We build road bicycles with rim brakes and want our own front wheel. We need its hub: the quick-release kind, sold without the skewer.

1. Volume and cost: 50,000 a year, at no more than 9 euros each, ex works, with all bought items.
2. Fork: open slots for a 9 mm axle, 100 mm between the inner faces of the tips. The tips are steel or aluminium, 5 mm thick or more. A skewer with a 5 mm rod passes through the hub and clamps with 4 to 7 kN. The wheel must not creep in the slots.
3. Spokes: rims have 20 holes, alternating left and right. Spokes are elbowed, 2 mm thick at the elbow, and either round or bladed to 2.8 x 0.9 mm. Each pulls 1,000 N, laced radially or crossed.
4. Spoke position: for a stiff wheel, the two sets leave the hub at least 58 mm apart. The fork legs swell inward, so spokes stay at least 12 mm inside the tips' inner faces.
5. Load: 1,000 N on the wheel over bumps, with nothing yielding.
6. Mass: no more than 75 g.
7. Weather: rain and road spray, from -20 to 50 °C.
8. Handling: nothing may drop off when the wheel is out of the fork. A home mechanic must be able to renew worn running parts without special tools.
9. Maker: a shop for small metal parts. It makes no bearings or rubber. Assembly is with hand presses, and nobody is available to set each hub's running play.

**Design reasoning**

**What the fork and the spokes ask**

The fork fixes the ends: 100 mm between the clamped faces, 9 mm stubs and a clear way for a 5 mm rod. Three loads matter. The wheel puts 1,000 N on the hub, or 500 N on each side. The skewer squeezes it with up to 7 kN. Ten spokes on each side pull outward with 1,000 N each, all the time.

**Running parts that need no setting**

Loose balls between cups and cones are cheap, but someone must set their play, and the shop makes no hardened races. I use two sealed cartridge bearings, whose place comes from machined shoulders.

A 609 (9 x 24 x 7 mm) would carry more, but weighs about 14 g. The 689 (9 x 17 x 5 mm) weighs 4.4 g. Two 609s would take the 67 g hub to about 86 g, over the limit. The 689 has a static rating of about 820 N against its 500 N share.

**Bearings far out, on a light axle**

The bearings' middles are 70 mm apart. At worst the fork carries the stub at the end of its straight part, 17.9 mm outside a bearing's middle. The 8.99 mm journal with its 5.2 mm bore has a section modulus of 63.3 mm³, so it sees 500 x 17.9 / 63.3 = 141 MPa. With each bearing 10 mm further in, this would be 220 MPa.

The axle is 7075-T6, which yields at about 500 MPa. Steel would add 36 g and break the mass limit. The axle is turned from drawn tube, whose own bore takes the skewer. Between the bearings it is 11.5 mm across, which forms shoulders that touch only the inner rings.

**Keeping the skewer's force out of the balls**

The clamping force runs from cap to inner ring, axle, second inner ring and second cap. At 5 kN the axle's 82.6 mm² middle shortens by 5,000 x 65 / (82.6 x 71,000) = 0.055 mm. I therefore put the axle's shoulders 65.00 mm apart and the shell's 64.96 mm. At 4 to 7 kN the skewer takes back 0.044 to 0.078 mm; the bearings' axial play must absorb the excess.

**End caps that push on**

Caps screwed to the axle would stay on, but an M9 x 1 thread leaves a core of about 7.8 mm. Next to the bearing that core would see about 206 MPa, and each cap would need a thread and spanner flats. In use the skewer holds the caps anyway. So each cap slides on, and an O-ring in its bore grips the stub. The groove leaves 0.775 mm for a 1 mm cord, a squeeze of 22 percent. The caps pull off by hand.

The cap is 7075-T6, turned from bar. An 18 mm rim stands in the shell's 18.5 mm mouth, with 0.25 mm of gap all round. It holds back spray without rubbing, and the bearing's rubber seal lies behind it.

**Teeth for the fork tips**

Teeth cut in the aluminium cap would wear on steel tips. A cap all of steel would add 6.6 g a side and bring the hub to 80 g. Instead a hardened C45 ring, 18.5 mm across and 1.7 mm thick, is pressed on each aluminium cap. It has 50 radial teeth. Blanking and coining form them in a die, which 100,000 rings a year can pay for; the teeth are shallow with open flanks so that the die can fill and release them. The bore is ground after hardening, because the press fit depends on it.

The stubs stand out 4 mm, less than the thinnest tip, so the skewer clamps the tips and not the axle's ends.

**Flanges, and a way in for bladed spokes**

The flanges' middles are 65 mm apart. A 2 mm spoke lying on the outer face is then 50 - 34 - 2 = 14 mm inside the fork's face. One flange is turned by half a pitch, 18 degrees, to suit the alternating rim.

The spoke holes are 2.5 mm. A larger round hole for the blade would leave the elbow loose, so each hole has a 1.2 mm notch toward the axis, on the side that the spoke doesn't load. The 30 mm hole circle keeps the notch just outside the boss's blend. From hole to rim there are 3.25 mm. Counting only the 1.9 mm between the countersinks, the spoke shears 1,000 / (2 x 3.25 x 1.9) = 81 MPa.

The inner countersinks lean 9 degrees outward. Over the 62 mm between the flanges this lifts the tool's axis to about 25 mm from the hub's axis, past the other flange's 19.5 mm rim.

**A shell from a small bar**

Turning the shell from 40 mm bar would start with about 265 g of metal. Upsetting a 25 x 113 mm bar into a solid spool starts with 150 g. At 50,000 a year and 9 euros a hub, I choose the dies. The blank needs draft, generous fillets and turning stock on the flanges. The alloy is 6061-T6, aged after forging, then turned, drilled, notched, tumbled and anodised. The bearing seats are masked. The barrel is 16.5 mm over a 14 mm bore.

**A tight seat and a loose bearing**

Spokes pull the flanges outward and widen the bearing seats, by an estimated 0.014 mm when laced radially. The seat is therefore 16.97 mm for a 17 mm ring, which gives 0.018 to 0.036 mm of interference over both tolerances. That takes an estimated 0.009 to 0.018 mm from the bearing's play. A bearing with the usual 0.005 to 0.010 mm could run pinched. MC6 play, 0.020 to 0.028 mm, is enough at room temperature but not in frost, so I order 0.024 to 0.032 mm, which makes the bearings dearer.

**Order of assembly**

1. Press a toothed ring on each cap and fold a greased O-ring into its groove.
2. Put a thin film of retaining compound round one bearing's outer ring. Press the bearing into the shell by that ring, down to the shoulder, and wipe off what is left over.
3. Slide in the axle from the open end.
4. Press in the second bearing over the axle, with the same film round its outer ring.
5. Push on both caps.

**Check against the brief**

- *Cost:* not costed; quotes to set against the 9 euros are needed before release. The upset blank, push-on caps, bearings of a standard size and identical ends serve it. The bearings' special play and the retaining compound add to it.
- *Fork fit:* met. 100 mm over the toothed faces, 8.95 mm stubs standing out 4 mm, 5.2 mm bore.
- *No creep in the slots:* to be tested on both steel and aluminium tips.
- *Spokes:* met for fit and steady pull. Ten holes a side, and the notched hole passes the 2.8 x 0.9 mm blade. The flange's 81 MPa compares with about 140 MPa at which 6061-T6 yields in shear. Fatigue at the holes is to be tested.
- *Spoke position:* met. Spokes lying on the flanges' inner faces are still 60 mm apart between centres, and those on the outer faces are 14 mm inside the fork's faces.
- *1,000 N and 7 kN without yielding:* met by calculation. Each bearing carries 500 N of its 820 N. The axle bends at 141 MPa, and the cap's 31.5 mm² land carries 222 MPa. The press fit strains the cap's spigot most, at an estimated 375 MPa against 500. The journal's 0.2 mm corner needs a fatigue test.
- *Mass:* met, 67 g.
- *Weather:* sealing is to be tested, and so is corrosion: the axle is bare 7075 and may need anodising outside its journals. In heat the press fit alone would fall short at one extreme: the loosest seat has 0.018 mm of grip, radial spokes take 0.014, and 30 K of warming takes 17 x 30 x 0.000012 = 0.006. That outer ring would be 0.002 mm loose at 50 °C and could creep. A tighter seat would use up the play in the tightest hubs. The press fit is therefore backed by a retaining compound, which bonds the ring to its seat before that gap can open, of a grade meant for bearings that come out again. It adds a step to assembly. Whether it holds at 50 °C, and whether a tap on the axle still frees the bearings, has to be tested.
- *Handling:* O-rings are meant to hold the caps, with a grip not yet worked out. A tap on the axle drives out one bearing, and the axle then pushes out the other. All this, and pressing in new bearings without special tools, is to be tested. The new ones need a fresh film of the compound and the same special play, which is no standard grade, so spares must be supplied.
- *No setting of play:* not shown. The shoulders replace it, but by estimate the bearings' axial play only just covers the worst tolerances at room temperature with the skewer at 5 kN. At 7 kN the worst shoulders ask for 0.038 + 0.04 = 0.078 mm, which it doesn't cover. In frost the shell grips the outer rings harder and takes up some of that play, so the tightest hubs are to be tested at -20 °C. With MC6 play they would fall short there: of 0.020 mm the seat takes 0.018, and 40 K of cooling takes another 17 x 40 x 0.000012 / 2 = 0.004. The bearings I order have at least 0.024 mm, which leaves 0.002. That keeps the balls from being pinched between the rings, but axial play shrinks with the root of radial play, here from 0.006 to 0.002 mm, and no longer covers the worst shoulders. Their ±0.02 mm must be narrowed or the bearings' play raised, or both, until 7 kN is covered too, and the test must include the worst shoulders. Out of the fork, the tightest hubs carry a light thrust on the balls.
- *Maker:* bearings and O-rings are bought. The forces asked of the hand presses have still to be calculated.

Two more weak spots remain. The small bearings have little in hand for side loads: 100 N at a 340 mm wheel radius adds 100 x 340 / 70 = 486 N to one of them, which on top of the full 1,000 N bump would pass its rating. If the buyer expects more than 320 x 70 / 340 = 66 N with that bump, the bearings must be larger, within the 8 g still free. And the filling of the forging die needs a trial.

design.py (build123d, millimetres) builds the pieces and their assembly, and ends with product, the parts list, where each made piece names the folder of its shop programs. Its other words: bodies: what moves as one, the first standing still; joins: how the copies of a body hold; joints: a tree, each at 0 in the pose drawn; order: each copy with the way it comes from, and how far; show: about six seconds of the product at work; stands: false if it is held, hung or bolted down; mounted: what a wall, door or bench holds; part_of: the larger machine; carries: the load of its use; yearly: how many are made in a year; spec: the ratings, loads, sizes and flows of such a product; tolerances: datums, sizes and fits that matter, by piece.

FILE: design.py
"""Quick-release front hub for a road bicycle: 20 holes, two cartridge bearings, push-on end caps."""
from math import radians, tan

from build123d import *


# Every piece is built about its own Z axis. A _Z size is measured from the middle of the hub.

# Standard faces: 100 x 9 mm quick-release fork, 5 mm skewer, 2 mm spokes
WIDTH = 100
STUB_D, STUB_LENGTH = 8.95, 4
SKEWER_BORE = 5.2
SPOKE_HOLE_D = 2.5

# Bearing 689-2RS, ABEC 3, with 0.024 to 0.032 of radial play, of which the tight seat takes 0.009 to 0.018 and frost 0.004
BEARING_BORE, BEARING_D, BEARING_W = 9, 17, 5
INNER_LAND_D, OUTER_LAND_D, BEARING_EDGE_R = 11.5, 15, 0.2
SEAL_RECESS, SEAL_GAP = 0.3, 0.05
SHOULDER_Z = 32.5  # inner face of each bearing
BEARING_MID_Z, BEARING_OUT_Z = SHOULDER_Z + BEARING_W / 2, SHOULDER_Z + BEARING_W

# O-ring 8.5 x 1 and its groove in the cap
O_RING_BORE, O_RING_CORD, O_RING_Z = 8.5, 1, 42
GROOVE_D, GROOVE_W, GROOVE_CHAMFER = O_RING_BORE + 2 * O_RING_CORD, 1.4, 0.15

# Shell
BARREL_D, BARREL_BLEND_R = 16.5, 3
FLANGE_D, FLANGE_T, FLANGE_EDGE_R = 39, 3, 1
FLANGE_IN_Z = 31
FLANGE_OUT_Z = FLANGE_IN_Z + FLANGE_T
BOSS_ROOT_D, BOSS_END_D, BOSS_BLEND_R, BOSS_END_Z = 21.5, 19.5, 2, 39
MOUTH_D = 18.5
MOUTH_DEPTH = 0.9  # straight round the cap's rim, then a chamfer leads into the bearing seat
SHELL_BORE = 14
SEAT_D = BEARING_D - 0.03  # press fit on the 689 outer ring that still grips when radial spokes widen it by 0.014
CLAMP_ALLOWANCE = 0.04  # the axle's shoulders are so much further apart than the shell's until the skewer shortens it
SEAT_FLOOR_Z = SHOULDER_Z - CLAMP_ALLOWANCE / 2
LEAD_IN = 0.3  # length of the lead-ins on journals, cap bore and spigot
TOOL_R = 0.2  # corners at seats, shoulders and the cap's rims

# Spoke holes: keyholes for bladed spokes, the two flanges half a pitch apart
HOLES, HOLE_CIRCLE_D, COUNTERSINK_D = 10, 30, 3.6
HOLE_PITCH = 360 / HOLES
FLANGES = ((1, HOLE_PITCH / 2), (-1, 0))  # side, angle of the first hole
NOTCH_W, NOTCH_REACH = 1.2, 2.3
COUNTERSINK_LEAN = 9  # the inner countersinks lean outward, so that their tool passes the other flange's rim
COUNTERSINK_SHIFT = COUNTERSINK_D / 2 * tan(radians(COUNTERSINK_LEAN))  # toward the axis, which centres their edge on the hole

# Axle
AXLE_END_Z, BORE_CHAMFER = WIDTH / 2 + STUB_LENGTH, 0.3
NOSE_LENGTH, NOSE_ANGLE, NOSE_R = 1.1, 20, 0.4  # the stub's rounded end leads into the O-ring
AXLE_D = INNER_LAND_D  # between the bearings; its shoulders bear on the inner rings only
JOURNAL_D = BEARING_BORE - 0.01  # the middle of g6: the 689 inner ring stands still and slides on
JOURNAL_END_Z = BEARING_OUT_Z - 0.5

# Serrated ring
RING_D, RING_BORE, RING_T, RING_EDGE_R = 18.5, 12, 1.7, 0.5
TEETH, TOOTH_DEPTH, GAP_W = 50, 0.4, 1  # depth and width of a gap at the rim
RING_Z = WIDTH / 2 - RING_T

# End cap
CAP_BORE = 9  # slides over the stub
RELIEF_D, RELIEF_DEPTH = 9.2, 4  # keeps the stub free where the ring's grip narrows the bore
WAIST_D, WAIST_R = 14.5, 1
SHIELD_D = 18  # the rim in the shell's mouth
SHIELD_T = 0.8
COLLAR_T, CONE_LENGTH = 0.8, 1.4  # the rim behind the serrated ring
SPIGOT_D, SPIGOT_LENGTH = RING_BORE + 0.03, 1.5  # press fit in the ring, which both coats tighten by 0.025 more
CAP_LAND_D = INNER_LAND_D  # bears on the inner ring only

AXIS_HEIGHT, SHELL_TURN = FLANGE_D / 2, 6

# Half sections as corners (radius, z, corner radius), each listed toward the end of the hub
SHELL_OUTSIDE = [
    (BARREL_D / 2, 0, 0),
    (BARREL_D / 2, FLANGE_IN_Z, BARREL_BLEND_R),
    (FLANGE_D / 2, FLANGE_IN_Z, FLANGE_EDGE_R),
    (FLANGE_D / 2, FLANGE_OUT_Z, FLANGE_EDGE_R),
    (BOSS_ROOT_D / 2, FLANGE_OUT_Z, BOSS_BLEND_R),
    (BOSS_END_D / 2, BOSS_END_Z, TOOL_R),
]
SHELL_INSIDE = [
    (SHELL_BORE / 2, 0, 0),
    (SHELL_BORE / 2, SEAT_FLOOR_Z, 0),
    (SEAT_D / 2, SEAT_FLOOR_Z, TOOL_R),
    (SEAT_D / 2, BEARING_OUT_Z - BEARING_EDGE_R, 0),
    (MOUTH_D / 2, BOSS_END_Z - MOUTH_DEPTH, 0),
    (MOUTH_D / 2, BOSS_END_Z, 0),
]
AXLE_OUTSIDE = [
    (AXLE_D / 2, 0, 0),
    (AXLE_D / 2, SHOULDER_Z, 0),
    (JOURNAL_D / 2, SHOULDER_Z, TOOL_R),
    (JOURNAL_D / 2, JOURNAL_END_Z, 0),
    (STUB_D / 2, JOURNAL_END_Z + LEAD_IN, 0),
    (STUB_D / 2, AXLE_END_Z - NOSE_LENGTH, NOSE_R),
    (STUB_D / 2 - NOSE_LENGTH * tan(radians(NOSE_ANGLE)), AXLE_END_Z, NOSE_R),
]
AXLE_INSIDE = [
    (SKEWER_BORE / 2, 0, 0),
    (SKEWER_BORE / 2, AXLE_END_Z - BORE_CHAMFER, 0),
    (SKEWER_BORE / 2 + BORE_CHAMFER, AXLE_END_Z, 0),
]
CAP_END_Z = RING_Z + SPIGOT_LENGTH
CAP_OUTSIDE = [
    (CAP_LAND_D / 2, BEARING_OUT_Z, 0),
    (CAP_LAND_D / 2, BOSS_END_Z - SHIELD_T, TOOL_R),
    (SHIELD_D / 2, BOSS_END_Z - SHIELD_T, TOOL_R),
    (SHIELD_D / 2, BOSS_END_Z, TOOL_R),
    (WAIST_D / 2, BOSS_END_Z, WAIST_R),
    (WAIST_D / 2, RING_Z - COLLAR_T - CONE_LENGTH, WAIST_R),
    (RING_D / 2, RING_Z - COLLAR_T, TOOL_R),
    (RING_D / 2, RING_Z, TOOL_R),
    (SPIGOT_D / 2, RING_Z, 0),
    (SPIGOT_D / 2, CAP_END_Z - LEAD_IN, 0),
    (SPIGOT_D / 2 - LEAD_IN / 2, CAP_END_Z, 0),
]
GROOVE_FLANK = [(CAP_BORE / 2, GROOVE_W / 2 + GROOVE_CHAMFER), (CAP_BORE / 2 + GROOVE_CHAMFER, GROOVE_W / 2), (GROOVE_D / 2, GROOVE_W / 2)]
CAP_INSIDE = [
    (CAP_BORE / 2 + LEAD_IN, BEARING_OUT_Z, 0),
    (CAP_BORE / 2, BEARING_OUT_Z + LEAD_IN, 0),
    *[(r, O_RING_Z - offset, 0) for r, offset in GROOVE_FLANK],
    *[(r, O_RING_Z + offset, 0) for r, offset in GROOVE_FLANK[::-1]],
    (CAP_BORE / 2, CAP_END_Z - RELIEF_DEPTH, 0),
    (RELIEF_D / 2, CAP_END_Z - RELIEF_DEPTH, 0),
    (RELIEF_D / 2, CAP_END_Z, 0),
]


def section(outside, inside, symmetric=False):
    """The face between two rows of corners, with their radii."""
    corners = outside + inside[::-1]
    with BuildSketch() as sketch:
        Polygon(*[(r, z) for r, z, _ in corners], align=None)
        for r, z, radius in corners:
            if radius:
                fillet(sketch.vertices().sort_by_distance((r, z, 0))[0], radius)
        if symmetric:
            mirror(about=Plane.XZ)
    return sketch.sketch


def make_shell():
    with BuildPart() as shell:
        with BuildSketch(Plane.XZ):
            add(section(SHELL_OUTSIDE, SHELL_INSIDE, symmetric=True))
        revolve(axis=Axis.Z)
        for side, start in FLANGES:
            pattern = PolarLocations(HOLE_CIRCLE_D / 2, HOLES, start).local_locations
            with BuildSketch(Plane.XY.offset(side * FLANGE_IN_Z)):
                with Locations(pattern):
                    Circle(SPOKE_HOLE_D / 2)
                    SlotOverall(NOTCH_REACH, NOTCH_W, align=(Align.MAX, Align.CENTER))
            extrude(amount=side * FLANGE_T, mode=Mode.SUBTRACT)
            outer = Pos(Z=side * FLANGE_OUT_Z) * Rot(X=90 - side * 90)
            inner = Pos(-COUNTERSINK_SHIFT, 0, side * FLANGE_IN_Z) * Rot(X=90 + side * 90) * Rot(Y=COUNTERSINK_LEAN)
            with Locations([hole * face for hole in pattern for face in (outer, inner)]):
                Cone(COUNTERSINK_D / 2 - 1, COUNTERSINK_D / 2 + 1, 2, mode=Mode.SUBTRACT)  # 90 degrees, 1 to each side of the face
    return shell.part


def make_axle():
    with BuildPart() as axle:
        with BuildSketch(Plane.XZ):
            add(section(AXLE_OUTSIDE, AXLE_INSIDE, symmetric=True))
        revolve(axis=Axis.Z)
    return axle.part


def make_end_cap():
    with BuildPart() as cap:
        with BuildSketch(Plane.XZ):
            add(section(CAP_OUTSIDE, CAP_INSIDE))
        revolve(axis=Axis.Z)
    return cap.part


def tooth_gap():
    """One vee between two teeth; it tapers toward the axis."""
    with BuildPart() as gap:
        with BuildSketch(Plane.YZ.offset(RING_D / 2)):
            Polygon((-GAP_W / 2, RING_T), (0, RING_T - TOOTH_DEPTH), (GAP_W / 2, RING_T), align=None)
        loft([gap.pending_faces[0], Vertex(0, 0, RING_T)])
    return gap.part


def make_serrated_ring():
    with BuildPart() as ring:
        with BuildSketch():
            Circle(RING_D / 2)
            Circle(RING_BORE / 2, mode=Mode.SUBTRACT)
        extrude(amount=RING_T)
        fillet(ring.faces().sort_by(Axis.Z)[-1].outer_wire().edges(), RING_EDGE_R)
        with PolarLocations(0, TEETH):
            add(tooth_gap(), mode=Mode.SUBTRACT)
    return ring.part


def make_inner_ring():
    with BuildPart() as ring:
        with BuildSketch():
            Circle(INNER_LAND_D / 2)
            Circle(BEARING_BORE / 2, mode=Mode.SUBTRACT)
        extrude(amount=BEARING_W)
        fillet(ring.edges().filter_by(GeomType.CIRCLE).group_by(SortBy.RADIUS)[0], BEARING_EDGE_R)
    return ring.part


def make_outer_ring():
    with BuildPart() as ring:
        with BuildSketch():
            Circle(BEARING_D / 2)
            Circle(OUTER_LAND_D / 2, mode=Mode.SUBTRACT)
        extrude(amount=BEARING_W)
        fillet(ring.edges().filter_by(GeomType.CIRCLE).group_by(SortBy.RADIUS)[-1], BEARING_EDGE_R)
        with BuildSketch(Plane.XY.offset(SEAL_RECESS)):
            Circle(OUTER_LAND_D / 2)
            Circle(INNER_LAND_D / 2 + SEAL_GAP, mode=Mode.SUBTRACT)
        extrude(amount=BEARING_W - 2 * SEAL_RECESS)
    return ring.part


def make_o_ring():
    # Drawn free; fitted, it is stretched over the stub and squeezed by a fifth
    with BuildPart() as o_ring:
        Torus((O_RING_BORE + O_RING_CORD) / 2, O_RING_CORD / 2)
    return o_ring.part


if __name__ == "__main__":
    ends = [Location((0, 0, AXIS_HEIGHT), (0, tilt, 0)) for tilt in (90, -90)]
    right = ends[0]
    cap, ring, o_ring = make_end_cap(), make_serrated_ring(), make_o_ring()
    inner_ring, outer_ring = make_inner_ring(), make_outer_ring()
    assembly = Compound(children=[
        right * make_axle(),  # Axle-1
        right * Rot(Z=-SHELL_TURN) * make_shell(),  # Shell-1
        *[end * Pos(Z=SHOULDER_Z) * inner_ring for end in ends],  # Bearing inner ring
        *[end * Pos(Z=SEAT_FLOOR_Z) * outer_ring for end in ends],  # Bearing outer ring
        *[end * cap for end in ends],  # End cap
        *[end * Pos(Z=O_RING_Z) * o_ring for end in ends],  # O-ring
        *[end * Pos(Z=RING_Z) * ring for end in ends],  # Serrated ring
    ])

BEARING = f"BEARING 689-2RS ABEC 3, sealed ball bearing {BEARING_BORE} x {BEARING_D} x {BEARING_W}, radial play 0.024 to 0.032"
WHEEL_LOAD, SKEWER_FORCE, SPOKE_TENSION = 1000, 5000, 1000  # newtons; a skewer shut hard gives up to 7000
SHOULDER_BAND, FACE_BAND = 0.02, 0.05  # plus or minus: on each shoulder spacing; on the cap's length, which sets the width
IN_LINE = 0.03  # zone of the second seat or journal about the first
SEAT_FLOOR_R, LAND_R = (OUTER_LAND_D + SEAT_D) / 4, (BEARING_BORE + CAP_LAND_D) / 4  # where the shoulders are gauged
RING_MID_R, SHIELD_MID_Z = (RING_BORE + RING_D) / 4, BOSS_END_Z - SHIELD_T / 2
ENDS = ((1, [1, 0, 0]), (2, [-1, 0, 0]))

product = {
    "name": "Bicycle front hub",
    "yearly": 50000,
    "part_of": "bicycle",
    "pieces": {
        "Shell": {"folder": "shell", "material": "aluminium 6061-T6", "finish": "#a0121f anodised aluminium"},
        "Axle": {"folder": "axle", "material": "aluminium 7075-T6", "finish": "aluminium"},
        "End cap": {"folder": "end_cap", "material": "aluminium 7075-T6", "finish": "#141416 anodised aluminium"},
        "Serrated ring": {"folder": "serrated_ring", "material": "steel C45", "finish": "zinc steel"},
        "Bearing inner ring": {"bought": BEARING, "material": "bearing steel 100Cr6", "finish": "steel", "grams": 1.2},
        "Bearing outer ring": {"bought": BEARING, "material": "bearing steel 100Cr6", "finish": "steel", "grams": 3.2},
        "O-ring": {"bought": f"ORING {O_RING_BORE}x{O_RING_CORD}", "material": "rubber NBR", "finish": "black rubber"},
    },
    "bodies": {
        "axle": ["Axle-1"],
        "shell": ["Shell-1", "Bearing outer ring-1", "Bearing outer ring-2"],
    },
    "joins": [join for n, _ in ENDS for join in (
        [f"Bearing outer ring-{n}", "Shell-1", "press"],  # backed by a retaining compound, for hot days
        [f"Serrated ring-{n}", f"End cap-{n}", "press"],
        [f"O-ring-{n}", "Axle-1", "press"],  # a rubber grip that keeps the cap on and lets a hand pull it off
    )],
    "joints": [{"name": "wheel", "type": "hinge", "on": "axle", "moves": "shell", "at": [0, 0, AXIS_HEIGHT], "axis": [1, 0, 0]}],
    "order": [
        *[{"group": f"cap {n}", "steps": [
            {"put": [f"End cap-{n}"]},
            {"put": [f"Serrated ring-{n}"], "from": way, "travel": 5},
            {"put": [f"O-ring-{n}"], "from": way, "travel": 12},  # folded to enter the bore, it springs into its groove
        ]} for n, way in ENDS],
        {"put": ["Shell-1"]},
        {"put": ["Bearing outer ring-2", "Bearing inner ring-2"], "from": [-1, 0, 0], "travel": 10},
        {"put": ["Axle-1"], "from": [1, 0, 0], "travel": WIDTH},
        {"put": ["Bearing outer ring-1", "Bearing inner ring-1"], "from": [1, 0, 0], "travel": 25},
        *[{"put": [f"@cap {n}"], "from": way, "travel": 20} for n, way in ENDS],
    ],
    "show": [{"move": {"wheel": 720}, "seconds": 6, "steady": True}],
    "stands": False,  # clamped in a fork; loose, it lies on its flanges and can roll
    "mounted": [f"Serrated ring-{n}" for n, _ in ENDS],  # the fork tips are clamped on both rings, and the axle spans between them
    "carries": [  # the wheel's load comes through the spokes; the skewer presses both rings at once, all round
        {"on": ["Shell-1"], "newtons": WHEEL_LOAD, "way": [0, 0, 1]},
        *[{"on": [f"Serrated ring-{n}"], "newtons": SKEWER_FORCE, "way": [-way[0], 0, 0]} for n, way in ENDS],
    ],
    "tolerances": {  # before coating; seats and journals are masked
        "Shell": {"general": "ISO 2768-mK", "datums": [[SEAT_FLOOR_R, 0, SEAT_FLOOR_Z], [SEAT_D / 2, 0, BEARING_MID_Z]], "features": [
            {"at": [SEAT_D / 2, 0, BEARING_MID_Z], "size": "JS6", "ra": 0.8},
            {"at": [SEAT_D / 2, 0, -BEARING_MID_Z], "size": "JS6", "ra": 0.8, "position": IN_LINE},
            {"at": [SEAT_FLOOR_R, 0, -SEAT_FLOOR_Z], "place": SHOULDER_BAND},
            *[{"at": [MOUTH_D / 2, 0, side * SHIELD_MID_Z], "size": "H10"} for side in (1, -1)]]},
        "Axle": {"general": "ISO 2768-mK", "datums": [[LAND_R, 0, SHOULDER_Z], [JOURNAL_D / 2, 0, BEARING_MID_Z]], "features": [
            {"at": [JOURNAL_D / 2, 0, BEARING_MID_Z], "size": "js6", "ra": 0.8},
            {"at": [JOURNAL_D / 2, 0, -BEARING_MID_Z], "size": "js6", "ra": 0.8, "position": IN_LINE},
            *[{"at": [STUB_D / 2, 0, side * O_RING_Z], "size": "h8", "ra": 0.8} for side in (1, -1)],
            {"at": [LAND_R, 0, -SHOULDER_Z], "place": SHOULDER_BAND}]},
        "End cap": {"general": "ISO 2768-fH", "datums": [[LAND_R, 0, BEARING_OUT_Z], [CAP_BORE / 2, 0, BOSS_END_Z]], "features": [
            {"at": [CAP_BORE / 2, 0, BOSS_END_Z], "size": "H8"},
            {"at": [SHIELD_D / 2, 0, SHIELD_MID_Z], "size": "h10"},
            {"at": [SPIGOT_D / 2, 0, RING_Z + SPIGOT_LENGTH / 2], "size": "h7"},
            {"at": [GROOVE_D / 2, 0, O_RING_Z], "size": "H8"},
            {"at": [RING_MID_R, 0, RING_Z], "place": FACE_BAND}]},
        "Serrated ring": {"general": "ISO 2768-fH", "datums": [[RING_MID_R, 0, 0], [RING_BORE / 2, 0, RING_T / 2]], "features": [
            {"at": [RING_BORE / 2, 0, RING_T / 2], "size": "H6"}]},
    },
    "spec": {
        "size": [2 * AXLE_END_Z, FLANGE_D, FLANGE_D], "grams": 67,
        "use": "bicycle, outdoor", "rpm": 500,
        "mates": [["Shell-1", f"PCD {HOLE_CIRCLE_D}"]],
        "loads": [{"on": "Shell-1", "newtons": SPOKE_TENSION, "way": [0, 0, 1],
                   "at": [-FLANGE_IN_Z - FLANGE_T / 2, 0, AXIS_HEIGHT + HOLE_CIRCLE_D / 2]}],
    },
}
